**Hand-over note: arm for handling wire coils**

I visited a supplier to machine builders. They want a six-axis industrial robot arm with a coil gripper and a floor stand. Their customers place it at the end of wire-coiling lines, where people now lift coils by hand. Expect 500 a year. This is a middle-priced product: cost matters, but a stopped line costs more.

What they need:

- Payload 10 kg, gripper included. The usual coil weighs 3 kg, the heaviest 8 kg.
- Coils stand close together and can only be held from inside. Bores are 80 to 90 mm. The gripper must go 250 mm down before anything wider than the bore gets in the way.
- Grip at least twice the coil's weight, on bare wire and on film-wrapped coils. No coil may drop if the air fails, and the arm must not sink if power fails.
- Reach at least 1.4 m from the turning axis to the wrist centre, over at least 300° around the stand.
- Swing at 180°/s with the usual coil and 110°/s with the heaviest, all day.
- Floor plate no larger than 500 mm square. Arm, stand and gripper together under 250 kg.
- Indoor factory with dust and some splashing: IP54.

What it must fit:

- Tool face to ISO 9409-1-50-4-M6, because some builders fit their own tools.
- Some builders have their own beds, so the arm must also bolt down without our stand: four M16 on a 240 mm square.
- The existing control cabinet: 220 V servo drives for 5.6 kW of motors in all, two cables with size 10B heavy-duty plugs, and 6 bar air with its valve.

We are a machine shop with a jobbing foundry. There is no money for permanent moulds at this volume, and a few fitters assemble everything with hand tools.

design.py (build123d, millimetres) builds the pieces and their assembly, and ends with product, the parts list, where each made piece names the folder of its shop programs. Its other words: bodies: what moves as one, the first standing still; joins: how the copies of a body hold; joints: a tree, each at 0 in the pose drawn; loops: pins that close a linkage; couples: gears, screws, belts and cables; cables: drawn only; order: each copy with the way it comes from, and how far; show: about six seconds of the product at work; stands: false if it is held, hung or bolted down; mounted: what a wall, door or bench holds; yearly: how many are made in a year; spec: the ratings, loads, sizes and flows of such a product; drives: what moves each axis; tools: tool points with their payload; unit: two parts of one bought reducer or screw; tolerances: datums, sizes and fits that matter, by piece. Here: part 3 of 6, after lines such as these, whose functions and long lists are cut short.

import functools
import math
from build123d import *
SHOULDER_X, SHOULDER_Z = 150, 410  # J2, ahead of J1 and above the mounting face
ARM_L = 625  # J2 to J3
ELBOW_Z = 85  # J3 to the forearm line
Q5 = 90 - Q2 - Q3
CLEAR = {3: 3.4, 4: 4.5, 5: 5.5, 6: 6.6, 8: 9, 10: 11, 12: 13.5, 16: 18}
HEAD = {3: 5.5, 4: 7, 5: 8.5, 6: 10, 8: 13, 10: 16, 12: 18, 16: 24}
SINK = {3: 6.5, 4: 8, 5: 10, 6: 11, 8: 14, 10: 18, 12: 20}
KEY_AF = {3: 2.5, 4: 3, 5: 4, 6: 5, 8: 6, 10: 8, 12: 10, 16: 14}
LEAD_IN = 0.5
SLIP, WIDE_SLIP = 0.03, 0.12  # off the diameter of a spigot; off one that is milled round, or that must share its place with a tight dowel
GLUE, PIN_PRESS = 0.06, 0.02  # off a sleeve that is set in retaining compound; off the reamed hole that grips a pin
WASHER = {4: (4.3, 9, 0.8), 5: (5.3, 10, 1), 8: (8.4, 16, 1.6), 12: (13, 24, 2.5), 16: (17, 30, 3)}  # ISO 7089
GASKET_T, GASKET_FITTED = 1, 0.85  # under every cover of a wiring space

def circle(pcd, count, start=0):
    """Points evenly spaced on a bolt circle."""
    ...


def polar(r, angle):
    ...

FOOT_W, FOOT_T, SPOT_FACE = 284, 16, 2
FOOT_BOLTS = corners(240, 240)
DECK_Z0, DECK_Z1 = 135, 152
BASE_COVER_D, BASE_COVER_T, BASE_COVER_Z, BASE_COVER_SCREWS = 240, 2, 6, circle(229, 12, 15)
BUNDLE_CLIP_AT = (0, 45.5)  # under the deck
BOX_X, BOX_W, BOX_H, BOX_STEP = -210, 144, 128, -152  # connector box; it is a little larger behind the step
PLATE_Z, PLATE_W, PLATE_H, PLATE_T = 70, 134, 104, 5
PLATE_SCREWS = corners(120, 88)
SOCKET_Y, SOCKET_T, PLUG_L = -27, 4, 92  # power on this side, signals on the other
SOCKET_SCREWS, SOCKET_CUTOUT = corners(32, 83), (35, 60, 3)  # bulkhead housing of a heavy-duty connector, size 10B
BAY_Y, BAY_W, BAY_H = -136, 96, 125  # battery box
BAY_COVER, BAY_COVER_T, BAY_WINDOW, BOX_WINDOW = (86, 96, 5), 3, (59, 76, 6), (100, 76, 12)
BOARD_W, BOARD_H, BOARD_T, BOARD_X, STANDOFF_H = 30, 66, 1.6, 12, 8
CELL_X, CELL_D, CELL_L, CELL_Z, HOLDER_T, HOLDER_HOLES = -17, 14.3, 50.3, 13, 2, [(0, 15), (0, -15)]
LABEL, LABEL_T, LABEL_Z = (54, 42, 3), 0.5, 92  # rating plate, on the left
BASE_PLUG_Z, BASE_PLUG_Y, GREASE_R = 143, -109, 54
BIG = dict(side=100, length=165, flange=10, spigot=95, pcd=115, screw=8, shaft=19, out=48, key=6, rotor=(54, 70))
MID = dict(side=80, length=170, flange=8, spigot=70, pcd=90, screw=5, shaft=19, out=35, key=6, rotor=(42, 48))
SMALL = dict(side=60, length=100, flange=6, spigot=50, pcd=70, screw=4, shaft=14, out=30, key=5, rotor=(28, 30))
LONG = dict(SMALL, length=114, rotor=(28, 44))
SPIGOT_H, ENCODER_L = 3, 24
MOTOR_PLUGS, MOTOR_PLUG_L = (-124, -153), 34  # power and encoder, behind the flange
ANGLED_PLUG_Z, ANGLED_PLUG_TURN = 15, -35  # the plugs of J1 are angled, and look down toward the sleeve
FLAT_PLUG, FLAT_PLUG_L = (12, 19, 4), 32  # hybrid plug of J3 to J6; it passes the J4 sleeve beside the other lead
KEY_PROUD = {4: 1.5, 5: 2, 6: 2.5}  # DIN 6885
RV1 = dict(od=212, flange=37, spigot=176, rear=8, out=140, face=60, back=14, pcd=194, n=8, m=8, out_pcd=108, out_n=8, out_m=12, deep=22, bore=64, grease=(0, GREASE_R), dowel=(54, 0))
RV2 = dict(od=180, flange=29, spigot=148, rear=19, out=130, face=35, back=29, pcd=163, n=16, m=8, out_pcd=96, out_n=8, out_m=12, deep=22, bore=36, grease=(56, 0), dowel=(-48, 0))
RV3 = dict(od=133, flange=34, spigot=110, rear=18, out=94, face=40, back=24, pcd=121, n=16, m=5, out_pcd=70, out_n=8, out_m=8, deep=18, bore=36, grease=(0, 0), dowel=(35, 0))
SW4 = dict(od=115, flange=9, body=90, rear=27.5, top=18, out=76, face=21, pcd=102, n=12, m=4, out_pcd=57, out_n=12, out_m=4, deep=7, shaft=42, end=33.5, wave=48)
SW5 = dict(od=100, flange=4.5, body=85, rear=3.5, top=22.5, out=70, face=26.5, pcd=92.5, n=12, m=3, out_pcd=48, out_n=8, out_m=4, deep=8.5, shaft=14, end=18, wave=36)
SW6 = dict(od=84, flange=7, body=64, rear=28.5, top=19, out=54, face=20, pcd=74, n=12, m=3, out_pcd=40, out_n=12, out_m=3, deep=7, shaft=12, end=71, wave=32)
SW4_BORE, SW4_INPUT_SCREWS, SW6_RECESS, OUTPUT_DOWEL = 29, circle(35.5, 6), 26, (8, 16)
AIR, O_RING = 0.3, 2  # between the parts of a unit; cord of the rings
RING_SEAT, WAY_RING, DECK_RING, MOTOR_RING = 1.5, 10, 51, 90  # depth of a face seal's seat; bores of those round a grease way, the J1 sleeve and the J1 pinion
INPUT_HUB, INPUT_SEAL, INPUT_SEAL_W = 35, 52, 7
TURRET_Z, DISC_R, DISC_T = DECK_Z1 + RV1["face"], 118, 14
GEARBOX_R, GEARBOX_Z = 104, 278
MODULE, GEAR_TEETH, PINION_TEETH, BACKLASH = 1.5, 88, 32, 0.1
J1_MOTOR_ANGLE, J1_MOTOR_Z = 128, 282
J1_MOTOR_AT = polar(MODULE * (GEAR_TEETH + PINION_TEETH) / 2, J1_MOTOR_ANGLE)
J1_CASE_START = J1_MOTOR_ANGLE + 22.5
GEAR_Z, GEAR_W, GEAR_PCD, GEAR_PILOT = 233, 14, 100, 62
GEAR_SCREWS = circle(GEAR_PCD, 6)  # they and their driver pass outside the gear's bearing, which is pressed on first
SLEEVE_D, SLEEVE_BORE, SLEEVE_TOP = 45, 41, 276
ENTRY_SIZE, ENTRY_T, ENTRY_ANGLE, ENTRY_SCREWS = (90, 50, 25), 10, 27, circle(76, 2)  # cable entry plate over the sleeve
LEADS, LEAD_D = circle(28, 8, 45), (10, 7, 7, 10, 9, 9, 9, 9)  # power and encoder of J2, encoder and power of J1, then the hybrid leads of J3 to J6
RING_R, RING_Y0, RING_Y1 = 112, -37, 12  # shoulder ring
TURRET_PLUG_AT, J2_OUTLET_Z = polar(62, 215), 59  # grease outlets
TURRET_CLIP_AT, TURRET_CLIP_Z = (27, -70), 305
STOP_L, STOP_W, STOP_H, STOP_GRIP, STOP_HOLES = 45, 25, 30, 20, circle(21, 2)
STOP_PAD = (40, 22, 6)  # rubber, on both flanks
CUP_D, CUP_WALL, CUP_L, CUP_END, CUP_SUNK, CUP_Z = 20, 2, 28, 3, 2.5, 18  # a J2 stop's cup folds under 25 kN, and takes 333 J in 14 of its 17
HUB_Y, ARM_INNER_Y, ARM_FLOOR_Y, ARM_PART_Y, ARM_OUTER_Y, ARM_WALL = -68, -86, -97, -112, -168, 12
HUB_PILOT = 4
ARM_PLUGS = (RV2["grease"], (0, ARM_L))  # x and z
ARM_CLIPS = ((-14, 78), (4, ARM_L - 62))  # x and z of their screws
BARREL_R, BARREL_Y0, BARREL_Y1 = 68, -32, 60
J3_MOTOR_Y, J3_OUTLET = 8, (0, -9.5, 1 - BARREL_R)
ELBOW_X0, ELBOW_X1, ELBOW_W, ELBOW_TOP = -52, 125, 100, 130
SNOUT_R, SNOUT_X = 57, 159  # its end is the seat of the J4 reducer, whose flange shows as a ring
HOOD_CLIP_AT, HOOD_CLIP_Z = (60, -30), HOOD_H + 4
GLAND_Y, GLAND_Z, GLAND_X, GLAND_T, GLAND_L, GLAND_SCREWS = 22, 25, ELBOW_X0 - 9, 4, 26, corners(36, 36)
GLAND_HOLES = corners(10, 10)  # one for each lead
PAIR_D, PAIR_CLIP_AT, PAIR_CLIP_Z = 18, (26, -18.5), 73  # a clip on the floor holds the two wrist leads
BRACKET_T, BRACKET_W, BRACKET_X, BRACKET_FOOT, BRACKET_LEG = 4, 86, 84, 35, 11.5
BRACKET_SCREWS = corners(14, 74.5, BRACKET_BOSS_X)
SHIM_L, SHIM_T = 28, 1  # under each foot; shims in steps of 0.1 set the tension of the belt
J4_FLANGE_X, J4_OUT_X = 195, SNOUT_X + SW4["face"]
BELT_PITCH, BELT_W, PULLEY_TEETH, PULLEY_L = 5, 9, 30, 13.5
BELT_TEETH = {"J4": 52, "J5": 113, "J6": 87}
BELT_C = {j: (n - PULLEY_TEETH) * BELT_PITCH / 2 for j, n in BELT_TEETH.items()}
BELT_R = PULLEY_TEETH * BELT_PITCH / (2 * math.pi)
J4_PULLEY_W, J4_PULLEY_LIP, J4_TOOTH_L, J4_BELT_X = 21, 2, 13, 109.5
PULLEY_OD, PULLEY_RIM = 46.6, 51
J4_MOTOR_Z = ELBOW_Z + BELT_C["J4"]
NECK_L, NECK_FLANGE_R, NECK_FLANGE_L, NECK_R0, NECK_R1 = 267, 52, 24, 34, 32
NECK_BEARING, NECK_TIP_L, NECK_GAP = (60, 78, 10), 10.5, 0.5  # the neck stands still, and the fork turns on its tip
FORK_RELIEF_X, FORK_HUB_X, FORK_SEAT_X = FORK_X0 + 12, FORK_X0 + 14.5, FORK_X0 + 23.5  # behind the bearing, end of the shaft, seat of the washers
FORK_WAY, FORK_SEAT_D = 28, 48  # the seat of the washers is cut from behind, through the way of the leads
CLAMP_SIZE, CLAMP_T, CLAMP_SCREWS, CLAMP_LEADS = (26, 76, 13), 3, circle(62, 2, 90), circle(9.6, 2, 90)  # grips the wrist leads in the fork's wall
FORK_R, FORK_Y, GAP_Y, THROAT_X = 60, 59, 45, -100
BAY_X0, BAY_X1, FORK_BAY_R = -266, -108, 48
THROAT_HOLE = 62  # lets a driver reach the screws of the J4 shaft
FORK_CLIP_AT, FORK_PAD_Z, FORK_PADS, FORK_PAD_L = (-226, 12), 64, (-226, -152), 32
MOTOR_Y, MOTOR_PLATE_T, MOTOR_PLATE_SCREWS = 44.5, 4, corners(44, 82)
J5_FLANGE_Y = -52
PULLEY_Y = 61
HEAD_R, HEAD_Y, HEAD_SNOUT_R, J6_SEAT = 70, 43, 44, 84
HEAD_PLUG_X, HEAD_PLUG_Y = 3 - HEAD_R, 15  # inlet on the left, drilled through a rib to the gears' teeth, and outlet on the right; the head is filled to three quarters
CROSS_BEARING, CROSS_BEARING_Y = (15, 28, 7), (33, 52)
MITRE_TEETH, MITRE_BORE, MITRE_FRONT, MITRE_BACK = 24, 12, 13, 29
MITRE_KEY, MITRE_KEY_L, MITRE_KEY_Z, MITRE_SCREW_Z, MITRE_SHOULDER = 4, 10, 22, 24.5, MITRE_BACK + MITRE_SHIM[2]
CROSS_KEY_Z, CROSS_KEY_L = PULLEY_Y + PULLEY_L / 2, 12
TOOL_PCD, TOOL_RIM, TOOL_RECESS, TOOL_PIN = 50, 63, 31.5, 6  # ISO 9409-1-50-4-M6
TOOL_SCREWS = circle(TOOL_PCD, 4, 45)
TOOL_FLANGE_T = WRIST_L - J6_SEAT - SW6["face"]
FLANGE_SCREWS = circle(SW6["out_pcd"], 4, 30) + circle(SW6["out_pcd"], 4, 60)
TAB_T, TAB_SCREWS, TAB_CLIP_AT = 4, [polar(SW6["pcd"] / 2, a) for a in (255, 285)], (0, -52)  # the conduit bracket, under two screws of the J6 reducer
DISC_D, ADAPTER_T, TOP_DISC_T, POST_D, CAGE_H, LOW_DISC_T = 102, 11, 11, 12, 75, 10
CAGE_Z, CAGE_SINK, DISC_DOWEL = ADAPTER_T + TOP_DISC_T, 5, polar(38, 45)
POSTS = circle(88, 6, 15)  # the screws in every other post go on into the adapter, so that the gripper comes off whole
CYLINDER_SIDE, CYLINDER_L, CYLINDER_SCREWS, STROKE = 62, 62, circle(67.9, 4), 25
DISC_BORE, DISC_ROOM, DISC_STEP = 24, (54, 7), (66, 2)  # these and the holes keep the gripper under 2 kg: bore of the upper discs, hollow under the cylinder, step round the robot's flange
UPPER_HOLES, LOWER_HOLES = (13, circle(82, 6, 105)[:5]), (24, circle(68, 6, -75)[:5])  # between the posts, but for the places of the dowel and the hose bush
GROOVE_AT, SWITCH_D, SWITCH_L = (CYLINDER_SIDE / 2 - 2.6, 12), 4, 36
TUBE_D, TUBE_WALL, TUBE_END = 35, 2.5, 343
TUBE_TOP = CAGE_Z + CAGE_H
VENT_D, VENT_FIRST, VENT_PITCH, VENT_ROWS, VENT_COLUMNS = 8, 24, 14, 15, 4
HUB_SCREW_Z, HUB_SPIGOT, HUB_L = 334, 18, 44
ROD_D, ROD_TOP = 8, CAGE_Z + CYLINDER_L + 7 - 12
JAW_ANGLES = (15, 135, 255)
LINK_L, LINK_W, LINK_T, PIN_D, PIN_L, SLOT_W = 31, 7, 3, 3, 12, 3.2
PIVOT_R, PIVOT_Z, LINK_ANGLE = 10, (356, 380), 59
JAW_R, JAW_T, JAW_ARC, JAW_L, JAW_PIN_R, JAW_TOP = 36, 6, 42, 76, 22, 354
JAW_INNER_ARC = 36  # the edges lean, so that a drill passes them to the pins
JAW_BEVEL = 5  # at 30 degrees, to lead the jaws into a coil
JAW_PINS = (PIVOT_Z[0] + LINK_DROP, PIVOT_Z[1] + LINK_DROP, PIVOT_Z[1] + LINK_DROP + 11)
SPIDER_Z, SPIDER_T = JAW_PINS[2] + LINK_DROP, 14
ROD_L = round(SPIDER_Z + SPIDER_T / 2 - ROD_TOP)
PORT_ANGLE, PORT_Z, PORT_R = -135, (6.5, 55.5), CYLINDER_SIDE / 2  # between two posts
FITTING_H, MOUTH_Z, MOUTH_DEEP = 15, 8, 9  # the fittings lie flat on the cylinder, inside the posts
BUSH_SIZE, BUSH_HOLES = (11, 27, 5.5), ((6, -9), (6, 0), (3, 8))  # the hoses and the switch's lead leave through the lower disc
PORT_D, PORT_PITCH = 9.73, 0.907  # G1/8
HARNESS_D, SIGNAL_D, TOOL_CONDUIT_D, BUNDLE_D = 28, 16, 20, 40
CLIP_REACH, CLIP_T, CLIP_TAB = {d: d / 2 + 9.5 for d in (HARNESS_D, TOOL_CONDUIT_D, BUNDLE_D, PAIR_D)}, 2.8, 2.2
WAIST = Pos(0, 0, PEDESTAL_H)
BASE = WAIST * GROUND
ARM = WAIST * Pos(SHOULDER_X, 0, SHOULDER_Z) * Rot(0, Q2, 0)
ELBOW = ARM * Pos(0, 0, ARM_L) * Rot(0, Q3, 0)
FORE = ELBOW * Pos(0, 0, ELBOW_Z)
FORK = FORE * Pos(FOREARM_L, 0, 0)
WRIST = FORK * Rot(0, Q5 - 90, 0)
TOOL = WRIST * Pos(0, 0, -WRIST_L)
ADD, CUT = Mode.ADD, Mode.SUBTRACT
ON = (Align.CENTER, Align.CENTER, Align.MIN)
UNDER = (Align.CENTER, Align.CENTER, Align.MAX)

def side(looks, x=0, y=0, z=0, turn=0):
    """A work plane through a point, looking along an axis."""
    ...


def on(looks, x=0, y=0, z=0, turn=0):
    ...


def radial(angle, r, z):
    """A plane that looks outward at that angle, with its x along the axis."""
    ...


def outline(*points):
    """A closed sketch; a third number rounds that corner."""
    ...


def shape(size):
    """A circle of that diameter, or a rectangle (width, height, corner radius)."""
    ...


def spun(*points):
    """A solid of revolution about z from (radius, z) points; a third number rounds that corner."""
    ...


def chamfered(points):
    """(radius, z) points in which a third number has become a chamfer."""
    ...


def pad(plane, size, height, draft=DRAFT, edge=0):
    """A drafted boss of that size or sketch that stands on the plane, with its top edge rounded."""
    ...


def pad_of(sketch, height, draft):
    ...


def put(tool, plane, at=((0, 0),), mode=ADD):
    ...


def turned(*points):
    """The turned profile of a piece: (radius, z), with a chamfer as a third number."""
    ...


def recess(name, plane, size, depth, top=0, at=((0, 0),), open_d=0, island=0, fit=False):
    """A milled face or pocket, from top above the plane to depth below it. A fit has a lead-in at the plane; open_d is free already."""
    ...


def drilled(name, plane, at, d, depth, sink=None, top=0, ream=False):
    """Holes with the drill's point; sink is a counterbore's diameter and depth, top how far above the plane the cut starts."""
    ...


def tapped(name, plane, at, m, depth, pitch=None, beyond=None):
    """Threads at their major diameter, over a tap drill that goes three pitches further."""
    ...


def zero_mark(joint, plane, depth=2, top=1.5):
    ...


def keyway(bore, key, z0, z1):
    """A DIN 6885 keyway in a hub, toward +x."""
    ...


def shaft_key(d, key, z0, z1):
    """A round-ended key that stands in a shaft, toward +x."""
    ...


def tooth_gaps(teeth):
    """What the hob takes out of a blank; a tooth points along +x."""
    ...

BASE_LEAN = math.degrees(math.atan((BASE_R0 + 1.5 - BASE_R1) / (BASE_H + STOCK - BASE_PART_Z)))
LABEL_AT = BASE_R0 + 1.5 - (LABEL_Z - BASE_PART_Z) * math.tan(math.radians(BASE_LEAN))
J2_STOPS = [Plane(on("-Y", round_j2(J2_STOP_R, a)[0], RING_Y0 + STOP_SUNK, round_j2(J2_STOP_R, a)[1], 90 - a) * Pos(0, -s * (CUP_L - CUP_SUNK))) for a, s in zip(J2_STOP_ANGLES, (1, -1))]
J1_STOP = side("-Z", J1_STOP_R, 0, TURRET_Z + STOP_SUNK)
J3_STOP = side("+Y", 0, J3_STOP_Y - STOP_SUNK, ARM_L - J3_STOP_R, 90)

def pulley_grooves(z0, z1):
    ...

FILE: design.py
def make_bearing_spacer():
    bore, t = CROSS_BEARING[0] / 2 + 0.1, PULLEY_Y - CROSS_BEARING_Y[1] - CROSS_BEARING[2]
    with BuildPart() as spacer:
        Cylinder(9.6, t, align=ON)
        Hole(bore)
    return spacer.part


def make_tool_flange():  # z runs out from the reducer's output
    t = TOOL_FLANGE_T
    with BuildPart() as flange:
        turned((0, -3), (SW6_RECESS / 2 - SLIP / 2, -3, LEAD_IN), (SW6_RECESS / 2 - SLIP / 2, 0), (TOOL_RIM / 2, 0, 0.5), (TOOL_RIM / 2, t, LEAD_IN), (TOOL_RECESS / 2, t, LEAD_IN), (TOOL_RECESS / 2, t - 6), (0, t - 6))
        drilled("output screws", side("+Z", z=t), FLANGE_SCREWS, CLEAR[3], t + 1, sink=(SINK[3], 7))
        tapped("tool threads", side("+Z", z=t), TOOL_SCREWS, 6, t + 2)
        drilled("dowel", side("+Z", z=t), [(TOOL_PCD / 2, 0)], TOOL_PIN, t + 2, ream=True)
        zero_mark("J6", side("+Z", -TOOL_RIM / 2 - 3, 0, t), 4, 0)
    return flange.part


def make_conduit_bracket():
    with BuildPart() as tab:
        with BuildSketch():
            add(outline((-15, -26), (-15, -42, 6), (-7, -60, 5), (7, -60, 5), (15, -42, 6), (15, -26)))
            Circle(SW6["body"] / 2 + 0.4, mode=CUT)
            with Locations(*TAB_SCREWS):
                Circle(CLEAR[3] / 2, mode=CUT)
        extrude(amount=TAB_T)
        tapped("clip screw", side("+Z", z=TAB_T), [TAB_CLIP_AT], 6, TAB_T + 3)
    return tab.part


# ======== Gripper; z runs away from the flange
def make_tool_adapter():  # stays on the robot's flange
    t, pilot, face = ADAPTER_T, (TOOL_RECESS - WIDE_SLIP) / 2, side("+Z", z=ADAPTER_T)
    with BuildPart() as adapter:
        turned((DISC_BORE / 2, -5), (pilot, -5, LEAD_IN), (pilot, 0), (DISC_STEP[0] / 2, 0), (DISC_STEP[0] / 2, DISC_STEP[1]), (DISC_D / 2, DISC_STEP[1], 1), (DISC_D / 2, t, 0.3),
               (TOOL_RECESS / 2, t, LEAD_IN), (TOOL_RECESS / 2, t - 4), (DISC_BORE / 2, t - 4))
        drilled("lightening holes", face, UPPER_HOLES[1], UPPER_HOLES[0], t + 1)
        drilled("flange screws", face, TOOL_SCREWS, CLEAR[6], t + 1, sink=(SINK[6], 6.5))
        tapped("gripper screws", face, POSTS[::2], 6, t + 2)
        drilled("dowel of the flange", face, [(TOOL_PCD / 2, 0)], TOOL_PIN - PIN_PRESS, t + 2, ream=True)
        drilled("dowel of the gripper", face, [DISC_DOWEL], TOOL_PIN + SLIP, t + 2, ream=True)
    return adapter.part


def make_top_disc():
    t, pilot, face = TOP_DISC_T, (TOOL_RECESS - WIDE_SLIP) / 2, side("+Z", z=TOP_DISC_T)
    with BuildPart() as disc:
        turned((DISC_BORE / 2, -3), (pilot, -3, LEAD_IN), (pilot, 0), (DISC_D / 2, 0, 0.3), (DISC_D / 2, t, 0.5),
               (DISC_ROOM[0] / 2, t), (DISC_ROOM[0] / 2, t - DISC_ROOM[1]), (DISC_BORE / 2, t - DISC_ROOM[1]))
        drilled("lightening holes", face, UPPER_HOLES[1], UPPER_HOLES[0], t + 1)
        drilled("gripper screws", face, POSTS[::2], CLEAR[6], t + 1)
        tapped("post screws", face, POSTS[1::2], 6, t + 2)
        tapped("cylinder screws", face, CYLINDER_SCREWS, 5, t + 2)
        drilled("dowel", face, [DISC_DOWEL], TOOL_PIN - PIN_PRESS, t + 2, ream=True)
    return disc.part


def make_cage_post():
    with BuildPart() as post:
        turned((CLEAR[6] / 2, 0), (POST_D / 2, 0, 0.3), (POST_D / 2, CAGE_H, 0.3), (CLEAR[6] / 2, CAGE_H))
    return post.part


def make_lower_disc():
    t, bore = LOW_DISC_T, TUBE_D / 2 + 0.05
    with BuildPart() as disc:
        turned((bore, 0, LEAD_IN), (DISC_D / 2, 0, 0.5), (DISC_D / 2, t, 1), (bore, t, LEAD_IN))
        recess("lightening holes", side("+Z", z=t), LOWER_HOLES[0], t + 0.5, at=LOWER_HOLES[1])
        drilled("post screws", side("+Z", z=t), POSTS, CLEAR[6], t + 1, sink=(SINK[6], CAGE_SINK))
        recess("slot of the hose bush", Plane(lift(t, PORT_ANGLE) * Pos(PORT_R + MOUTH_Z, 0)), BUSH_SIZE, t + 0.5)
    return disc.part


def make_perforated_tube():
    with BuildPart() as tube:
        with BuildSketch():
            Circle(TUBE_D / 2)
            Circle(TUBE_D / 2 - TUBE_WALL, mode=CUT)
        extrude(amount=TUBE_END - TUBE_TOP)
        for k in range(2 * VENT_COLUMNS):
            rows = [(VENT_FIRST + row * VENT_PITCH, 0) for row in range(k % 2, VENT_ROWS, 2)]
            drilled("lightening holes", radial(k * 180 / VENT_COLUMNS, TUBE_D / 2, 0), rows, VENT_D, 5)
        for angle in JAW_ANGLES:
            drilled("hub screw", radial(angle, TUBE_D / 2, HUB_SCREW_Z - TUBE_TOP), [(0, 0)], CLEAR[4], 4)
    return tube.part


def forks(z0, z1, pins):
    """Three forks for the links, milled from a round body between z0 and z1."""
    for angle in JAW_ANGLES:
        middle = radial(angle, TUBE_D / 2, (z0 + z1) / 2)
        recess("flanks of a fork", middle, (z1 - z0, 14, 5), 13, at=[(0, PIN_L / 2 + 7), (0, -PIN_L / 2 - 7)])
        recess("slot of a fork", middle, (z1 - z0 - 4, SLOT_W, SLOT_W / 2), 12)
        across_fork = Plane(Rot(0, 0, angle) * on("+Y", PIVOT_R, PIN_L / 2))
        drilled("pins", across_fork, [(0, -z) for z in pins], PIN_D - PIN_PRESS, PIN_L + 1, ream=True)


def make_jaw_hub():  # z starts at the end of the tube
    r, bore = TUBE_D / 2, ROD_D / 2 + 0.1
    with BuildPart() as hub:
        turned((bore, -HUB_SPIGOT, LEAD_IN), (r - TUBE_WALL - 0.1, -HUB_SPIGOT, 1), (r - TUBE_WALL - 0.1, 0), (r - 0.2, 0), (r - 0.2, HUB_L, 0.5), (bore, HUB_L))
        forks(4, HUB_L + 8, [z - TUBE_END for z in PIVOT_Z])
        for angle in JAW_ANGLES:
            tapped("tube screw", radial(angle, r - TUBE_WALL, HUB_SCREW_Z - TUBE_END), [(0, 0)], 4, 7.5, beyond=1.5)
    return hub.part


def make_spider():
    r, t = TUBE_D / 2 - 0.2, SPIDER_T / 2
    with BuildPart() as spider:
        turned((0, -t), (r, -t, 0.5), (r, t, 0.5), (0, t))
        tapped("rod thread", side("+Z", z=t), [(0, 0)], ROD_D, SPIDER_T + 3)
        forks(-t - 8, t + 8, [0])
    return spider.part


def make_pull_rod():
    with BuildPart() as rod:
        Cylinder(ROD_D / 2, ROD_L, align=ON)
        chamfer(rod.edges().filter_by(GeomType.CIRCLE), 0.5)
    return rod.part


def make_link():
    with BuildPart() as link:
        with BuildSketch(), Locations((LINK_L / 2, 0)):
            SlotCenterToCenter(LINK_L, LINK_W)
        extrude(amount=LINK_T)
        drilled("pin holes", side("+Z", z=LINK_T), [(0, 0), (LINK_L, 0)], PIN_D + 0.03, LINK_T + 2, ream=True)
    return link.part


def jaw_section():
    """A curved shoe with a fork behind it, about the gripper's axis when shut."""
    inner, root = JAW_R - JAW_T, JAW_PIN_R - 3.8
    with BuildSketch() as section:
        with BuildLine():
            ThreePointArc(polar(JAW_R, -JAW_ARC), (JAW_R, 0), polar(JAW_R, JAW_ARC))
            ThreePointArc(polar(inner, -JAW_INNER_ARC), (inner, 0), polar(inner, JAW_INNER_ARC))
            for s in (1, -1):
                Line(polar(inner, s * JAW_INNER_ARC), polar(JAW_R, s * JAW_ARC))
        make_face()
        with Locations((root, 0)):
            Rectangle(inner + 1 - root, PIN_L, align=(Align.MIN, Align.CENTER))
            Rectangle(9, SLOT_W + 0.2, align=(Align.MIN, Align.CENTER), mode=CUT)
        fillet(section.vertices().sort_by_distance((inner, 0, 0)).filter_by(lambda v: abs(v.Y) > SLOT_W)[:2], 1.5)
    return section.sketch


def make_jaw():
    with BuildPart() as jaw:
        extrude(jaw_section(), JAW_L)
        add(spun((JAW_R - JAW_BEVEL, JAW_L), (JAW_R + JAW_BEVEL, JAW_L - 2 * JAW_BEVEL / math.tan(math.radians(30))), (JAW_R + JAW_BEVEL, JAW_L)), mode=CUT)
        drilled("pins", side("+Y", JAW_PIN_R, PIN_L / 2), [(0, JAW_TOP - z) for z in JAW_PINS], PIN_D - PIN_PRESS, PIN_L + 1, ream=True)
    return jaw.part


# ======== Standard parts
def hexagon(af, z, depth, mode=CUT):
    with BuildSketch(Plane.XY.offset(z)) as sketch:
        RegularPolygon(af / 2, 6, major_radius=False)
    add(Pos(0, 0, z) * pad_of(sketch.sketch_local, depth, 0), mode=mode)


def lathe_part(*points):
    with BuildPart() as part:
        add(spun(*chamfered(list(points))))
    return part.part


@functools.cache
def make_screw(standard, m, length):
    r = m / 2
    head, top, af = {"ISO4762": ([(r, 0), (HEAD[m] / 2, 0), (HEAD[m] / 2, m, m / 10)], m, KEY_AF[m]),
                     "ISO7380": ([(r, 0), (0.95 * m, 0), (0.95 * m, 0.1 * m), (0.75 * m, 0.37 * m), (0.4 * m, 0.55 * m)], 0.55 * m, 0.625 * m),
                     "ISO4026": ([(r, 0)], 0, r)}[standard]
    with BuildPart() as screw:
        add(lathe_part((0, -length), (r, -length, 0.5), *head, (0, top)))
        hexagon(af, top - 0.5 * m, 0.5 * m)
    return screw.part


@functools.cache
def make_nut(m, af, height):
    with BuildPart() as nut:
        hexagon(af, 0, height, ADD)
        add(lathe_part((m / 2, 0), (0.6 * af, 0, 0.1 * af), (0.6 * af, height, 0.1 * af), (m / 2, height)), mode=Mode.INTERSECT)
    return nut.part


@functools.cache
def make_ring(bore, outside, width):
    """A washer, a standoff or the ring of a small bearing."""
    return lathe_part((bore / 2, 0), (outside / 2, 0), (outside / 2, width), (bore / 2, width))


@functools.cache
def make_dowel(d, length):
    return lathe_part((0, 0), (d / 2, 0, 0.3), (d / 2, length, 0.3), (0, length))


@functools.cache
def make_key(width, length):
    with BuildPart() as key:
        extrude(shape((length, width, width / 2)), width)
    return key.part

@functools.cache
def make_o_ring(bore, cord=O_RING):
    with BuildPart() as ring:
        Torus((bore + cord) / 2, cord / 2)
    return ring.part


@functools.cache
def make_shaft_seal(d, od, w):
    r, out = d / 2, od / 2
    k = min((out - r) / 7, 1)
    return lathe_part((r + 1.6 * k, 0), (out, 0, 0.6), (out, w, 0.6), (out - 2.2 * k, w), (out - 2.2 * k, 2), (r + 2.8 * k, 2), (r + 2.8 * k, w - 0.4), (r + 1.6 * k, w - 0.4), (r, 0.72 * w), (r + 1.6 * k, 2))


def make_bearing_ring(d, od, w, outer):
    pitch, ball = (d + od) / 4, (od - d) / 4
    low, high = (pitch + 0.3 * ball, od / 2) if outer else (d / 2, pitch - 0.3 * ball)
    with BuildPart() as ring:
        add(lathe_part((low, 0, 0.4), (high, 0, 0.4), (high, w, 0.4), (low, w, 0.4)))
        with Locations((0, 0, w / 2)):
            Torus(pitch, 0.52 * ball, mode=CUT)
    return ring.part


def make_bearing_balls(d, od, w):
    pitch, ball = (d + od) / 4, (od - d) / 4
    with BuildPart() as balls:
        add(Pos(0, 0, (w - 0.4 * ball) / 2) * make_ring(2 * pitch - 0.35 * ball, 2 * pitch + 0.35 * ball, 0.8 * ball))
        with Locations((0, 0, w / 2)), PolarLocations(pitch, round(3.6 * pitch / ball)):
            Sphere(ball / 2)
    return balls.part


@functools.cache
def make_grease_plug():
    with BuildPart() as plug:
        add(lathe_part((0, -8), (5, -8, 0.6), (5, 0), (7, 0), (7, 3, 0.4), (0, 3)))
        hexagon(5, -2, 5)
    return plug.part


@functools.cache
def make_conduit_clamp(d, width=15, m=6):  # the screw lies at the origin
    reach, r = CLIP_REACH[d], d / 2 + CLIP_T
    with BuildPart() as clip:
        with BuildSketch(side("-Y", -reach, width / 2)):
            with Locations((0, r)):
                Circle(r)
            Rectangle(reach + width / 2, CLIP_TAB, align=(Align.MIN, Align.MIN))
            with Locations((0, r)):
                Circle(d / 2, mode=CUT)
        extrude(amount=width)
        Cylinder(m / 2 + 0.2, CLIP_TAB, align=ON, mode=CUT)
    return clip.part


# ======== Servo motors; the shaft points to +z from the flange's face
def rotor_outline(motor, air):
    (d, length), r = motor["rotor"], motor["shaft"] / 2 + air / 6 - SLIP / 4
    return [(0, -length - 40 - air), (r, -length - 40 - air), (r, -length - 20 - air), (d / 2 + air, -length - 20 - air), (d / 2 + air, air - 20), (r, air - 20), (r, motor["out"], LEAD_IN), (0, motor["out"])]


def make_motor(motor):
    w, length, bolts = motor["side"], motor["length"], circle(motor["pcd"], 4, 45)
    with BuildSketch() as frame:
        RectangleRounded(w, w, w / 8)
        with PolarLocations(motor["pcd"] / 2 + 10, 4, 45):  # room for the screws' heads
            SlotCenterToCenter(20, HEAD[motor["screw"]] + 2, mode=CUT)
    with BuildPart() as body:
        extrude(shape((w, w, w / 8)), -motor["flange"])
        extrude(frame.sketch, ENCODER_L - length)
        for z in (-0.2 * length, -0.62 * length):  # seams of the end shield and the brake
            extrude(Pos(0, 0, z) * (shape((w + 2, w + 2, 1)) - shape((w - 2, w - 2, w / 8))), 1.5, mode=CUT)
        add(lathe_part((0, -length), (0.37 * w, -length, 2.5), (0.38 * w, 12 - length), (0.42 * w, 12 - length, 1), (0.42 * w, ENCODER_L - length), (0, ENCODER_L - length)))
        if motor is BIG:  # cooling ribs along the stator
            with Locations((0, 0, -0.41 * length)), PolarLocations(w / 2, 4), Locations(*[(0, y) for y in (-18, -6, 6, 18)]):
                Box(4, 6, 0.42 * length, mode=CUT)
        add(lathe_part((0, 0), (motor["spigot"] / 2 - SLIP / 2, 0), (motor["spigot"] / 2 - SLIP / 2, SPIGOT_H, LEAD_IN), (0, SPIGOT_H)))
        with Locations((-w / 2, 0, 3 - length)):  # terminal block
            Box(0.2 * w, 0.3 * w, ENCODER_L - 3, align=(Align.MIN, Align.CENTER, Align.MIN))
        with Locations(*bolts):
            Cylinder(CLEAR[motor["screw"]] / 2, motor["flange"], align=UNDER, mode=CUT)
        add(lathe_part(*rotor_outline(motor, AIR)), mode=CUT)
    return body.part


def make_rotor(motor):
    with BuildPart() as rotor:
        add(lathe_part(*rotor_outline(motor, 0)))
        shaft_key(motor["shaft"], motor["key"], 8, motor["out"] - 2)
    return rotor.part


def make_motor_plug():
    return lathe_part((0, 0), (9, 0), (9, 6), (11, 6, 0.5), (11, 18, 0.5), (9.5, 18), (9.5, 27), (6.5, MOTOR_PLUG_L), (0, MOTOR_PLUG_L))


@functools.cache
def make_angled_plug():  # its lead leaves toward +x
    with BuildPart() as plug:
        add(lathe_part((0, 0), (9, 0), (9, 4), (11, 4, 0.5), (11, ANGLED_PLUG_Z + 11, 2), (0, ANGLED_PLUG_Z + 11)))
        add(on("+X", z=ANGLED_PLUG_Z) * lathe_part((0, 0), (9, 0), (9, 27), (6.5, MOTOR_PLUG_L), (0, MOTOR_PLUG_L)))
    return plug.part


@functools.cache
def make_flat_plug():  # it lies on x = 0, and its lead leaves toward +z
    return pad(side("+Z", FLAT_PLUG[0] / 2), FLAT_PLUG, FLAT_PLUG_L, 0, 1)


# ======== Reducers; z runs from the case's seat toward the output
def carrier_outline(unit, air):
    r, top = (unit["out"] - SLIP) / 2 + air, unit["flange"] - 10 + air
    return [(0, -unit["back"]), (r - 3, -unit["back"]), (r - 3, 2 - air), (r + 3, 2 - air), (r + 3, top), (r, top), (r, unit["face"], LEAD_IN), (0, unit["face"])]


def make_cycloidal_case(unit):
    r, pilot, groove = unit["od"] / 2, (unit["spigot"] - SLIP) / 2, (unit["spigot"] - 3) / 2
    with BuildPart() as case:
        add(lathe_part((0, -unit["rear"]), (pilot, -unit["rear"], 1), (pilot, -5.4), (groove, -5.4), (groove, -2.6), (pilot, -2.6), (pilot, 0), (r, 0, 0.5), (r, unit["flange"], 0.5), (0, unit["flange"])))
        add(lathe_part(*carrier_outline(unit, AIR)), mode=CUT)
        with Locations((0, 0, unit["flange"])), Locations(*circle(unit["pcd"], unit["n"])):
            CounterBoreHole(CLEAR[unit["m"]] / 2, HEAD[unit["m"]] / 2 + 0.3, unit["m"] + 1)
    return case.part


def input_outline(unit, air):
    """The reducer's input, with the collar that holds it in the carrier."""
    r = unit["bore"] / 2 - 0.5 + air
    stem, end = (r, unit["face"] - 12) if unit is RV1 else (8 + air, 24 + air)
    return [(r, 4 + air), (stem, 5 + air), (stem, 12 - air), (stem + 4, 12 - air), (stem + 4, 22 + air), (stem, 22 + air), (stem, end), (0, end)]


def blind_holes(points, m, z, depth):
    with Locations((0, 0, z)), Locations(*points):
        Cylinder(m / 2, depth, align=UNDER, mode=CUT)


def output_holes(unit):
    return circle(unit["out_pcd"], unit["out_n"], 22.5 * (unit not in (SW4, SW6)))


def make_cycloidal_carrier(unit):
    with BuildPart() as carrier:
        add(lathe_part(*carrier_outline(unit, 0)))
        add(lathe_part((0, -unit["back"]), (unit["bore"] / 2 - 0.5 + AIR, -unit["back"]), *input_outline(unit, AIR)), mode=CUT)
        if unit is RV1:
            Hole(SLEEVE_D / 2 + 1.5)
        with Locations(unit["grease"]):
            Hole(3)
        blind_holes(output_holes(unit), unit["out_m"], unit["face"], unit["deep"])
        blind_holes([unit["dowel"]], OUTPUT_DOWEL[0] + WIDE_SLIP, unit["face"], 10)
    return carrier.part


def make_hollow_input():
    face, r, rim = TURRET_Z - GEAR_Z, RV1["bore"] / 2 - 0.5, GEAR_PCD / 2 + 5
    with BuildPart() as hub:
        add(lathe_part((0, face - 3), (GEAR_PILOT / 2 - SLIP / 2, face - 3, LEAD_IN), (GEAR_PILOT / 2 - SLIP / 2, face), (rim, face), (rim, face + 6), (r, face + 6), *input_outline(RV1, 0)))
        Hole(SLEEVE_D / 2 + 1.5)
        blind_holes(GEAR_SCREWS, 5, face + 6, 6)
    return hub.part


def make_input_hub(unit, motor, reach):
    """It takes the shaft of the motor, whose face lies so far behind the seat."""
    start, tip, bore = SPIGOT_H + 0.5 - reach, motor["out"] + 1 - reach, motor["shaft"] / 2
    with BuildPart() as hub:
        add(lathe_part((0, tip), (bore, tip), (bore, start, LEAD_IN), (INPUT_HUB / 2, start, 1), *input_outline(unit, 0)))
        keyway(motor["shaft"], motor["key"], start, tip)
    return hub.part


def wave_output_outline(unit, air):
    r, top = (unit["out"] - SLIP) / 2 + air, unit["top"]
    return [(0, top - 9 - air), (r + 2.5, top - 9 - air), (r + 2.5, top - 3 + air), (r, top - 3 + air), (r, unit["face"], LEAD_IN), (0, unit["face"])]


def make_wave_case(unit):
    r, pilot = unit["od"] / 2, unit["body"] / 2 - SLIP / 2
    neck = [(0, -52), (13, -52, 1), (13, -unit["rear"])] if unit is SW6 else [(0, -unit["rear"])]  # carries the input's bearing
    groove = [(pilot, -5.4), (pilot - 1.5, -5.4), (pilot - 1.5, -2.6), (pilot, -2.6)] * (unit is SW6)
    with BuildPart() as case:
        add(lathe_part(*neck, (pilot, -unit["rear"], LEAD_IN), *groove, (pilot, 0), (r, 0, 0.3), (r, unit["flange"], 0.3), (pilot, unit["flange"]), (pilot, unit["top"], LEAD_IN), (0, unit["top"])))
        add(lathe_part(*wave_output_outline(unit, AIR)), mode=CUT)
        Hole(unit["shaft"] / 2 + 0.05)
        with Locations(*circle(unit["pcd"], unit["n"])):
            Hole(CLEAR[unit["m"]] / 2)
    return case.part


def make_wave_output(unit):
    with BuildPart() as output:
        add(lathe_part(*wave_output_outline(unit, 0)))
        blind_holes([(0, 0)], unit["wave"] + 2 * AIR, unit["top"] - 5 + AIR, 5)
        blind_holes(output_holes(unit), unit["out_m"], unit["face"], unit["deep"])
        if unit is SW4:
            Hole(SW4_BORE / 2)
        if unit is SW6:
            blind_holes([(0, 0)], SW6_RECESS, unit["face"], 3.5)
    return output.part


MITRE_KEY_SEAT = on("+X", MITRE_BORE / 2 + KEY_PROUD[MITRE_KEY] - MITRE_KEY, 0, MITRE_KEY_Z, 90)


def make_wave_input(unit):
    r, wave, top, end = unit["shaft"] / 2 - SLIP / 4, unit["wave"] / 2, unit["top"], -unit["end"]
    with BuildPart() as shaft:
        add(lathe_part((0, end), (r, end, LEAD_IN), (r, top - 9), (wave, top - 9), (wave, top - 5), (0, top - 5)))
        if unit is SW4:
            Hole(SW4_BORE / 2)
            blind_holes(SW4_INPUT_SCREWS, 3, end + 5, 5)
        if unit is SW5:
            shaft_key(unit["shaft"], 5, end + 1, end + 1 + CROSS_KEY_L)
        if unit is SW6:
            add(lift(MITRE_SHOULDER - J6_SEAT) * make_ring(MITRE_BORE - 2, 16, 1.7))
            add(lift(-J6_SEAT) * MITRE_KEY_SEAT * make_key(MITRE_KEY, MITRE_KEY_L), mode=CUT)
    return shaft.part


# ======== Belts, pulleys and mitre gears
def make_belt(joint):
    """The driven pulley lies at the origin, the motor's at +x."""
    c, half = BELT_C[joint], math.pi * BELT_R

    def point(s, h):
        s, r = s % (2 * c + 2 * half), BELT_R + h
        if s >= c + half:
            x, y = point(s - c - half, h)
            return c - x, -y
        return (s, r) if s < c else (c + r * math.sin((s - c) / BELT_R), r * math.cos((s - c) / BELT_R))

    half_tooth = [(1.9, -0.56), (1.52, -0.95), (1.33, -1.8), (0.57, -2.52)]
    tooth = [(-u, h) for u, h in half_tooth] + half_tooth[::-1]
    with BuildPart() as belt:
        with BuildSketch(Plane.XY.offset(-BELT_W / 2)):
            with Locations((c / 2, 0)):
                SlotCenterToCenter(c, 2 * (BELT_R + 1.2))
            Polygon(*[point(k * BELT_PITCH - half / 2 + u, h) for k in range(BELT_TEETH[joint]) for u, h in tooth][::-1], align=None, mode=CUT)
        extrude(amount=BELT_W)
    return belt.part


def set_screw_hole(z):
    add(on("+X", z=z) * pad_of(shape(4), 30, 0), mode=CUT)


@functools.cache
def make_pulley():
    r, rim, bore = PULLEY_OD / 2, PULLEY_RIM / 2, SMALL["shaft"] / 2
    with BuildPart() as pulley:
        add(lathe_part((bore, 0, LEAD_IN), (rim, 0), (rim, 1), (r, 1), (r, PULLEY_L - 1), (rim, PULLEY_L - 1), (rim, PULLEY_L), (bore, PULLEY_L, LEAD_IN)))
        pulley_grooves(1, PULLEY_L - 1)
        keyway(SMALL["shaft"], SMALL["key"], 0, PULLEY_L)
        set_screw_hole(PULLEY_L / 2)
    return pulley.part


@functools.cache
def make_mitre_gear():  # the pitch cone's apex lies at the origin; a tooth points along +x
    r, virtual, lean = MODULE * MITRE_TEETH / 2, round(MITRE_TEETH * math.sqrt(2)), MODULE / math.sqrt(2)
    back_cone = Plane((r, 0, r), (1, 0, -1), (1, 0, 1)).location * Pos(-MODULE * virtual / 2) * Rot(0, 0, -180 / virtual)
    section = back_cone * tooth_gaps(virtual)[0]
    gap = Solid.make_loft([scale(section, k, about=(0, 0, 0), mode=Mode.PRIVATE).face().outer_wire() for k in (0.6, 1.1)])
    small = 0.75
    with BuildPart() as gear:
        add(lathe_part((MITRE_BORE / 2, MITRE_FRONT + 2), (small * (r - 2 * lean), MITRE_FRONT + 2), (small * (r + lean), small * (r - lean)), (r + lean, r - lean), (r - 3, r + 3), (12, r + 3), (12, MITRE_BACK, 0.5), (MITRE_BORE / 2, MITRE_BACK, LEAD_IN)))
        add([Rot(0, 0, (k + 0.5) * 360 / MITRE_TEETH) * gap for k in range(MITRE_TEETH)], mode=CUT)
        keyway(MITRE_BORE, MITRE_KEY, MITRE_FRONT, MITRE_BACK)
        set_screw_hole(MITRE_SCREW_Z)
    return gear.part


# ======== Electrical and air fittings
@functools.cache
def make_socket():
    with BuildPart() as socket:
        extrude(shape((44, 93, 5)), SOCKET_T)
        extrude(shape((42, 72, 6)), 24)
        extrude(shape((SOCKET_CUTOUT[0] - 2, SOCKET_CUTOUT[1] - 2, 3)), -14)
        with Locations(*SOCKET_SCREWS):
            Hole(CLEAR[4] / 2)
    return socket.part


def make_supply_plug(cable_d):
    r = cable_d / 2 + 4
    with BuildPart() as plug:
        add(pad(side("+Z", z=24), (43, 73, 7), 50, 1.5, 4))
        add(pad(side("+Z", z=24), (44, 74, 7), 7, 0))
        add(lathe_part((0, 70), (r + 1.5, 70), (r + 1.5, 80), (r, 80), (r, PLUG_L, 3), (0, PLUG_L)))
    return plug.part


def make_conduit_gland():
    with BuildPart() as gland:
        extrude(shape((46, 46, 5)), GLAND_T)
        add(lathe_part((0, 0), (18, 0), (18, 12), (19.5, 12, 0.5), (19.5, GLAND_L, 2), (0, GLAND_L)))
        with Locations((0, 0, GLAND_L)):
            Hole(HARNESS_D / 2 + 0.1, GLAND_L - 3)
        with Locations(*GLAND_HOLES):
            Hole(LEAD_D[4] / 2 + 0.1)
        with Locations(*GLAND_SCREWS):
            Hole(CLEAR[4] / 2)
    return gland.part


def make_entry_plate():  # its split rubber inserts grip each lead
    with BuildPart() as entry:
        add(pad(side("+Z"), ENTRY_SIZE, ENTRY_T, 0, 1))
        for (x, y), d in zip(LEADS, LEAD_D):
            with Locations(Rot(0, 0, -ENTRY_ANGLE) * Pos(x, y)):
                Hole(d / 2 + 0.1)
        with Locations(*ENTRY_SCREWS):
            Hole(CLEAR[4] / 2)
    return entry.part


def make_lead_clamp():  # its split rubber insert reaches into the wall, and grips both leads
    reach = BAY_X0 - FORK_HUB_X - 1
    with BuildPart() as clamp:
        extrude(shape(CLAMP_SIZE), CLAMP_T)
        Cylinder(FORK_WAY / 2 - 1, reach, align=UNDER)
        with Locations(*CLAMP_LEADS):
            Hole(LEAD_D[4] / 2 + 0.1)
        add(lathe_part((0, CLAMP_T - 9), (9.6, CLAMP_T - 9), (10.8, CLAMP_T), (0, CLAMP_T)), mode=CUT)
        with Locations(*CLAMP_SCREWS):
            Hole(CLEAR[5] / 2)
    return clamp.part


def make_hose_bush():  # its bead springs out above the disc
    w, h, r = BUSH_SIZE
    with BuildPart() as bush:
        extrude(shape((w + 0.4, h + 0.4, r + 0.2)), LOW_DISC_T)
        add(pad(side("+Z", z=LOW_DISC_T), (w + 3, h + 3, r + 1.5), 2, 0, 0.8))
        add(pad(side("-Z"), (w + 2, h + 2, r + 1), 2, 35))
        for d, y in BUSH_HOLES:
            with Locations((0, y)):
                Hole(d / 2)
    return bush.part


def make_throat_plug():  # its bead springs out behind the wall
    r, wall = THROAT_HOLE / 2, BAY_X1 - THROAT_X
    return lathe_part((0, 0), (r - 3.5, 0), (r - 3.5, wall - 3), (r - 0.5, wall - 3), (r + 1.6, wall - 0.5), (r + 1.6, wall), (r + 0.5, wall), (r + 0.5, 0), (r + 3, 0), (r + 3, 2, 1), (0, 2))


def make_cell_holder():  # the cell lies along y
    with BuildPart() as holder:
        extrude(shape((CELL_D + 3, CELL_L + 5, 1)), CELL_Z + 2.5)
        add(on("+Y", 0, -CELL_L / 2, CELL_Z) * pad_of(shape(CELL_D), CELL_L, 0), mode=CUT)
        with Locations((0, 0, HOLDER_T)):
            Box(7, CELL_L, CELL_Z, align=ON, mode=CUT)
        with Locations(*HOLDER_HOLES):
            Hole(CLEAR[3] / 2)
    return holder.part


def make_cell():
    return lathe_part((0, 0), (CELL_D / 2, 0, 0.4), (CELL_D / 2, CELL_L - 1.2, 0.4), (2.5, CELL_L - 1.2), (2.5, CELL_L), (0, CELL_L))


PORTS = [radial(PORT_ANGLE, PORT_R, z) for z in PORT_Z]
PISTON_Z, PISTON_T, PISTON_D, PISTON_ROD = 12, 12, 50, 20


def make_cylinder():
    end, room = PISTON_Z + PISTON_T + STROKE, PISTON_D / 2 - 8
    with BuildPart() as body:
        extrude(Rot(0, 0, 45) * shape((CYLINDER_SIDE, CYLINDER_SIDE, 5)), CYLINDER_L)
        add(lathe_part((0, PISTON_Z - 7), (room, PISTON_Z - 7), (room, PISTON_Z), (PISTON_D / 2, PISTON_Z), (PISTON_D / 2, end), (room, end), (room, end + 8), (PISTON_ROD / 2, end + 8), (PISTON_ROD / 2, CYLINDER_L), (0, CYLINDER_L)), mode=CUT)
        with Locations(*CYLINDER_SCREWS):
            Hole(CLEAR[5] / 2)
        with PolarLocations(GROOVE_AT[0], 4, 45), Locations((0, GROOVE_AT[1]), (0, -GROOVE_AT[1])):  # grooves for switches
            Hole(SWITCH_D / 2 + 0.02)
            Box(3, 3, CYLINDER_L, align=(Align.MIN, Align.CENTER, Align.MIN), mode=CUT)
        for port in PORTS:
            put(lathe_part((0, -15.5), (1.25, -15.5), (1.25, -8), (PORT_D / 2, -8), (PORT_D / 2, 0), (0, 0)), port, mode=CUT)
    return body.part


def make_piston():
    r, rod, end = PISTON_D / 2 - 0.03, PISTON_ROD / 2 - 0.03, CYLINDER_L + 7
    return lathe_part((0, PISTON_Z), (r, PISTON_Z), (r, PISTON_Z + PISTON_T), (rod, PISTON_Z + PISTON_T), (rod, end, 0.5), (ROD_D / 2, end), (ROD_D / 2, end - 14), (0, end - 14))


def make_cylinder_switch():
    return lathe_part((0, 0), (SWITCH_D / 2, 0, 0.3), (SWITCH_D / 2, SWITCH_L), (0, SWITCH_L))


def push_in(hose, end):
    """A push-in mouth along z."""
    r = hose / 2 + 2.4
    return lathe_part((0, 0), (r, 0, 1), (r, end - 2.5, 0.6), (r - 1.6, end - 2.5), (r - 1.6, end - 1.4), (r - 0.6, end - 1.4), (r - 0.6, end), (0, end))


def make_air_fitting(body, mouths):  # a low banjo with two mouths, or with a thicker body the check valve and its pilot; x runs down the cylinder
    with BuildPart() as fitting:
        add(lathe_part((0, -6), (PORT_D / 2, -6, 0.5), (PORT_D / 2, 0), (body / 2, 0), (body / 2, FITTING_H, 2), (0, FITTING_H)))
        hexagon(4, FITTING_H - 2.5, 2.5)
        seats = [(hose, abs(end), on("+X" if end > 0 else "-X", 0, aside, MOUTH_Z)) for hose, end, aside in mouths]
        add([seat * push_in(hose, end) for hose, end, seat in seats])
        add(lathe_part((0, -6), (2.25, -6), (2.25, MOUTH_Z + 2), (0, MOUTH_Z + 2)), mode=CUT)
        for hose, end, seat in seats:
            add(seat * lathe_part((0, 1), (1.4, 1), (1.4, end - MOUTH_DEEP), (hose / 2 + 0.1, end - MOUTH_DEEP), (hose / 2 + 0.1, end), (0, end)), mode=CUT)
        low, high = min(aside for hose, end, aside in mouths), max(aside for hose, end, aside in mouths)
        if high > low:  # the way between the mouths
            add(on("+Y", 2.4, low, MOUTH_Z) * pad_of(shape(2.6), high - low, 0), mode=CUT)
    return fitting.part


# ======== Where things sit
def lift(z, turn=0):
    return Pos(0, 0, z) * Rot(0, 0, turn)


def each(frame, points):
    return [frame * Pos(*p) for p in points]


def beneath(cover):
    """Where the squeezed gasket lies."""
    return cover * lift(-(GASKET_FITTED + GASKET_T) / 2)


BASE_COVER = BASE * on("-Z", z=BASE_COVER_Z - GASKET_FITTED)
BUNDLE_CLIP = BASE * on("-Z", *BUNDLE_CLIP_AT, DECK_Z0, 90)
PLATE = BASE * on("-X", BOX_X - GASKET_FITTED, 0, PLATE_Z)
SOCKETS = [PLATE * Pos(s * SOCKET_Y, 0, PLATE_T) for s in (1, -1)]
BAY = BASE * on("+Y", 0, BAY_Y - BAY_COVER_T - GASKET_FITTED, PLATE_Z)
BOARD = BAY * Pos(BOARD_X, 0, BAY_COVER_T + STANDOFF_H)
HOLDER = BAY * Pos(CELL_X, 0, BAY_COVER_T)
J1_CASE = WAIST * on("-Z", z=TURRET_Z, turn=-J1_CASE_START)
J1_INPUT = WAIST * on("-Z", z=TURRET_Z, turn=-J1_MOTOR_ANGLE)
GEAR = WAIST * lift(GEAR_Z, J1_MOTOR_ANGLE)
PINION = WAIST * on("+Z", *J1_MOTOR_AT, GEAR_Z - 1, J1_MOTOR_ANGLE + 180 / PINION_TEETH)
J2_CASE = WAIST * on("-Y", SHOULDER_X, RING_Y0, SHOULDER_Z, 11.25)
J3_CASE = ELBOW * on("-Y", y=BARREL_Y0, turn=11.25)
J4_CASE, J4_INPUT, J4_OUTPUT = [ELBOW * on("+X", SNOUT_X, 0, ELBOW_Z, turn) for turn in (15, 90, 0)]
J5_CASE = FORK * on("+Y", y=J5_FLANGE_Y - SW5["flange"])
J6_CASE = WRIST * on("-Z", z=-J6_SEAT, turn=15)
J6_OUTPUT = WRIST * on("-Z", z=-J6_SEAT)
MOTOR = {"J1": WAIST * on("-Z", *J1_MOTOR_AT, J1_MOTOR_Z, 90 - J1_MOTOR_ANGLE),
         "J2": WAIST * on("-Y", SHOULDER_X, RING_Y1, SHOULDER_Z, 90),
         "J3": ELBOW * on("-Y", y=J3_MOTOR_Y, turn=-90),
         "J4": ELBOW * on("+X", BRACKET_X, 0, J4_MOTOR_Z, 90),
         "J5": FORK * on("-Y", -BELT_C["J5"], -MOTOR_Y),
         "J6": FORK * on("+Y", -BELT_C["J6"], MOTOR_Y, 0, 90)}
BELTED = {"J4": LONG, "J5": LONG, "J6": SMALL}
ROTOR = {**MOTOR, "J1": MOTOR["J1"] * lift(0, -90 - 180 / PINION_TEETH), "J5": MOTOR["J5"] * lift(0, -90)}
J1_PLUGS, J2_PLUGS = [[MOTOR[j] * on("-X", -BIG["side"] / 2, 0, z, turn) for z in MOTOR_PLUGS] for j, turn in (("J1", ANGLED_PLUG_TURN), ("J2", 0))]
J3_PLUG = ELBOW * on("+Y", y=J3_MOTOR_Y + MID["length"], turn=-116) * Pos(-25, 0) * on("+X", turn=90)  # its lead leaves toward a nook of the cap
SMALL_PLUGS = [MOTOR[j] * on("+Z", -SMALL["side"] / 2, 0, 3 - motor["length"], 180) for j, motor in BELTED.items()]
J4_PULLEY = J4_INPUT * on("-Z", z=-SW4["end"])
PULLEYS = [ROTOR["J4"] * lift(J4_BELT_X - BRACKET_X - PULLEY_L / 2), *[ROTOR[j] * lift(PULLEY_Y - MOTOR_Y) for j in ("J5", "J6")], FORK * on("-Y", y=-PULLEY_Y), FORK * on("+Y", y=PULLEY_Y)]
PLATES = [FORK * on(looks, -BELT_C[j], s * MOTOR_Y) for j, looks, s in (("J5", "-Y", -1), ("J6", "+Y", 1))]
CHEEKS = [FORK * on("-Y", y=-FORK_Y), FORK * on("+Y", y=FORK_Y)]
STOPS = [WAIST * J1_STOP.location, ARM * J3_STOP.location]
BUFFERS = [WAIST * stop.location * lift(0, turn) for stop, turn in zip(J2_STOPS, (0, 180))]
CUPS = [block * on("+Y", 0, STOP_W / 2 - CUP_SUNK, CUP_Z) for block in BUFFERS]
STOP_PADS = [stop * on(looks, 0, s * STOP_W / 2, STOP_H - 1 - STOP_PAD[1] / 2) for stop in STOPS for looks, s in (("+Y", 1), ("-Y", -1))]
RATING_PLATE = BASE * on("+Y", 0, LABEL_AT, LABEL_Z) * Rot(BASE_LEAN, 0, 0)
ENTRY = WAIST * lift(GEARBOX_Z, ENTRY_ANGLE)
CAP = ELBOW * on("+Y", y=BARREL_Y1 + GASKET_FITTED)
HOOD = ELBOW * lift(ELBOW_TOP + GASKET_FITTED)
BRACKET = ELBOW * lift(ELBOW_TOP + SHIM_T)
SHIMS = [BRACKET * Pos((a[0] + b[0]) / 2, a[1], -SHIM_T) for a, b in (BRACKET_SCREWS[:2], BRACKET_SCREWS[2:])]
GLAND = HOOD * on("-X", GLAND_X, GLAND_Y, GLAND_Z)
PAIR_CLIP = ELBOW * on("+Z", *PAIR_CLIP_AT, PAIR_CLIP_Z, -90)
J4_FLANGE, J4_SHAFT = J4_OUTPUT * lift(SW4["flange"]), J4_OUTPUT * lift(SW4["face"])
NECK = FORE * on("+X", J4_FLANGE_X)
NECK_RACE = NECK * lift(NECK_L + NECK_TIP_L - NECK_BEARING[2])
CLAMP = FORK * on("+X", BAY_X0)
TRUNNION = WRIST * on("+Y")
CROSS = FORK * on("+Y")
MITRES = [CROSS, WRIST * on("-Z", turn=Q5 + 180 / MITRE_TEETH)]
FLANGE = J6_OUTPUT * lift(SW6["face"])
GRIPPER = TOOL * on("-Z")
CYLINDER = GRIPPER * lift(CAGE_Z)
FITTINGS = [CYLINDER * port.location for port in PORTS]
SWITCH = CYLINDER * lift(CYLINDER_L - SWITCH_L - 14, PORT_ANGLE) * Pos(*GROOVE_AT)
OUTPUT_DOWELS = [seat * Pos(*u["dowel"], -OUTPUT_DOWEL[1] / 2) for seat, u in ((BASE * lift(DECK_Z1), RV1), (ARM * on("+Y", y=HUB_Y - HUB_PILOT), RV2), (ARM * on("+Y", 0, HUB_Y - HUB_PILOT, ARM_L), RV3))]
ARM_FLOOR = ARM * on("-Y", y=ARM_FLOOR_Y)
CLIPS = [ARM_FLOOR * Pos(*p) * lift(0, turn) for p, turn in zip(ARM_CLIPS, (180, 0))]
TURRET_CLIP = WAIST * Pos(*TURRET_CLIP_AT, TURRET_CLIP_Z)
FORK_CLIP = FORK * on("+Z", *FORK_CLIP_AT, FORK_PAD_Z, 90)
HOOD_CLIP = HOOD * on("+Z", *HOOD_CLIP_AT, HOOD_CLIP_Z, 90)
TAB = J6_OUTPUT * lift(SW6["flange"])
HEAD_CLIP = TAB * on("+Z", *TAB_CLIP_AT, TAB_T, 90)
CONDUIT_CLIPS = [*[clip * lift(CLIP_TAB, 180) for clip in CLIPS], HOOD_CLIP, FORK_CLIP, HEAD_CLIP]  # the first two share the screws of the harness
BUSH = GRIPPER * lift(TUBE_TOP, PORT_ANGLE) * Pos(PORT_R + MOUTH_Z, 0)

PLUGS = [BASE * on("-Y", 0, BASE_PLUG_Y, BASE_PLUG_Z), WAIST * Pos(*TURRET_PLUG_AT, GEARBOX_Z - 2), *each(ARM_FLOOR * lift(-1), ARM_PLUGS),
         WAIST * on("+Y", SHOULDER_X, RING_Y1, SHOULDER_Z + J2_OUTLET_Z), ELBOW * on("-Z", *J3_OUTLET), *[WRIST * on("-X", HEAD_PLUG_X, s * HEAD_PLUG_Y) for s in (1, -1)]]
WAY_RINGS = [seat * lift(-RING_SEAT / 2) for seat in (BASE * Pos(0, -GREASE_R, DECK_Z1), *[ARM * on("+Y", x, HUB_Y - HUB_PILOT, z) for x, z in ARM_PLUGS])]
SPOKES = [GRIPPER * lift(0, a) for a in JAW_ANGLES]
LINK_ROOTS = [(PIVOT_Z[0], 1), (PIVOT_Z[1], 1), (SPIDER_Z, -1)]  # two that guide a jaw and one that drives it
LINKS = [spoke * on("+Y", PIVOT_R, -LINK_T / 2, z, s * (LINK_ANGLE - 90)) for spoke in SPOKES for z, s in LINK_ROOTS]
PINS = [link * Pos(x, 0, (LINK_T - PIN_L) / 2) for link in LINKS for x in (0, LINK_L)]


def case_screws(frame, unit, length):
    return unit["m"], length, each(frame * lift(unit["flange"] - (unit["m"] + 1) * ("spigot" in unit)), circle(unit["pcd"], unit["n"]))


def motor_screws(joint, motor, length):
    return motor["screw"], length, each(MOTOR[joint] * on("-Z", z=-motor["flange"]), circle(motor["pcd"], 4, 45))


def radial_screw(frame, z, tip, length, m=4):
    return m, length, [frame * on("+X", tip + length, 0, z)]


KEY_TOP = SMALL["shaft"] / 2 + KEY_PROUD[SMALL["key"]]
# Each set of screws: the body that carries it, thread, length and the seats of the heads.
# Cap screws are of class 12.9. All screws, set screws and nuts go in with medium thread lock, but for the two earth screws.
SCREWS = {
    "Foot bolt": ("base", 16, 40, each(BASE * lift(FOOT_T - SPOT_FACE + WASHER[16][2]), FOOT_BOLTS)),
    "J1 carrier screw": ("base", 12, 35, each(BASE * on("-Z", z=DECK_Z0), output_holes(RV1))),
    "Bundle clip screw": ("base", 6, 12, [BUNDLE_CLIP * lift(CLIP_TAB)]),
    "Base cover screw": ("base", 4, 10, each(BASE_COVER * lift(BASE_COVER_T), BASE_COVER_SCREWS)),
    "Connector plate screw": ("base", 5, 12, each(PLATE * lift(PLATE_T), PLATE_SCREWS)),
    "Socket screw": ("base", 4, 8, [seat for socket in SOCKETS for seat in each(socket * lift(SOCKET_T), SOCKET_SCREWS)]),
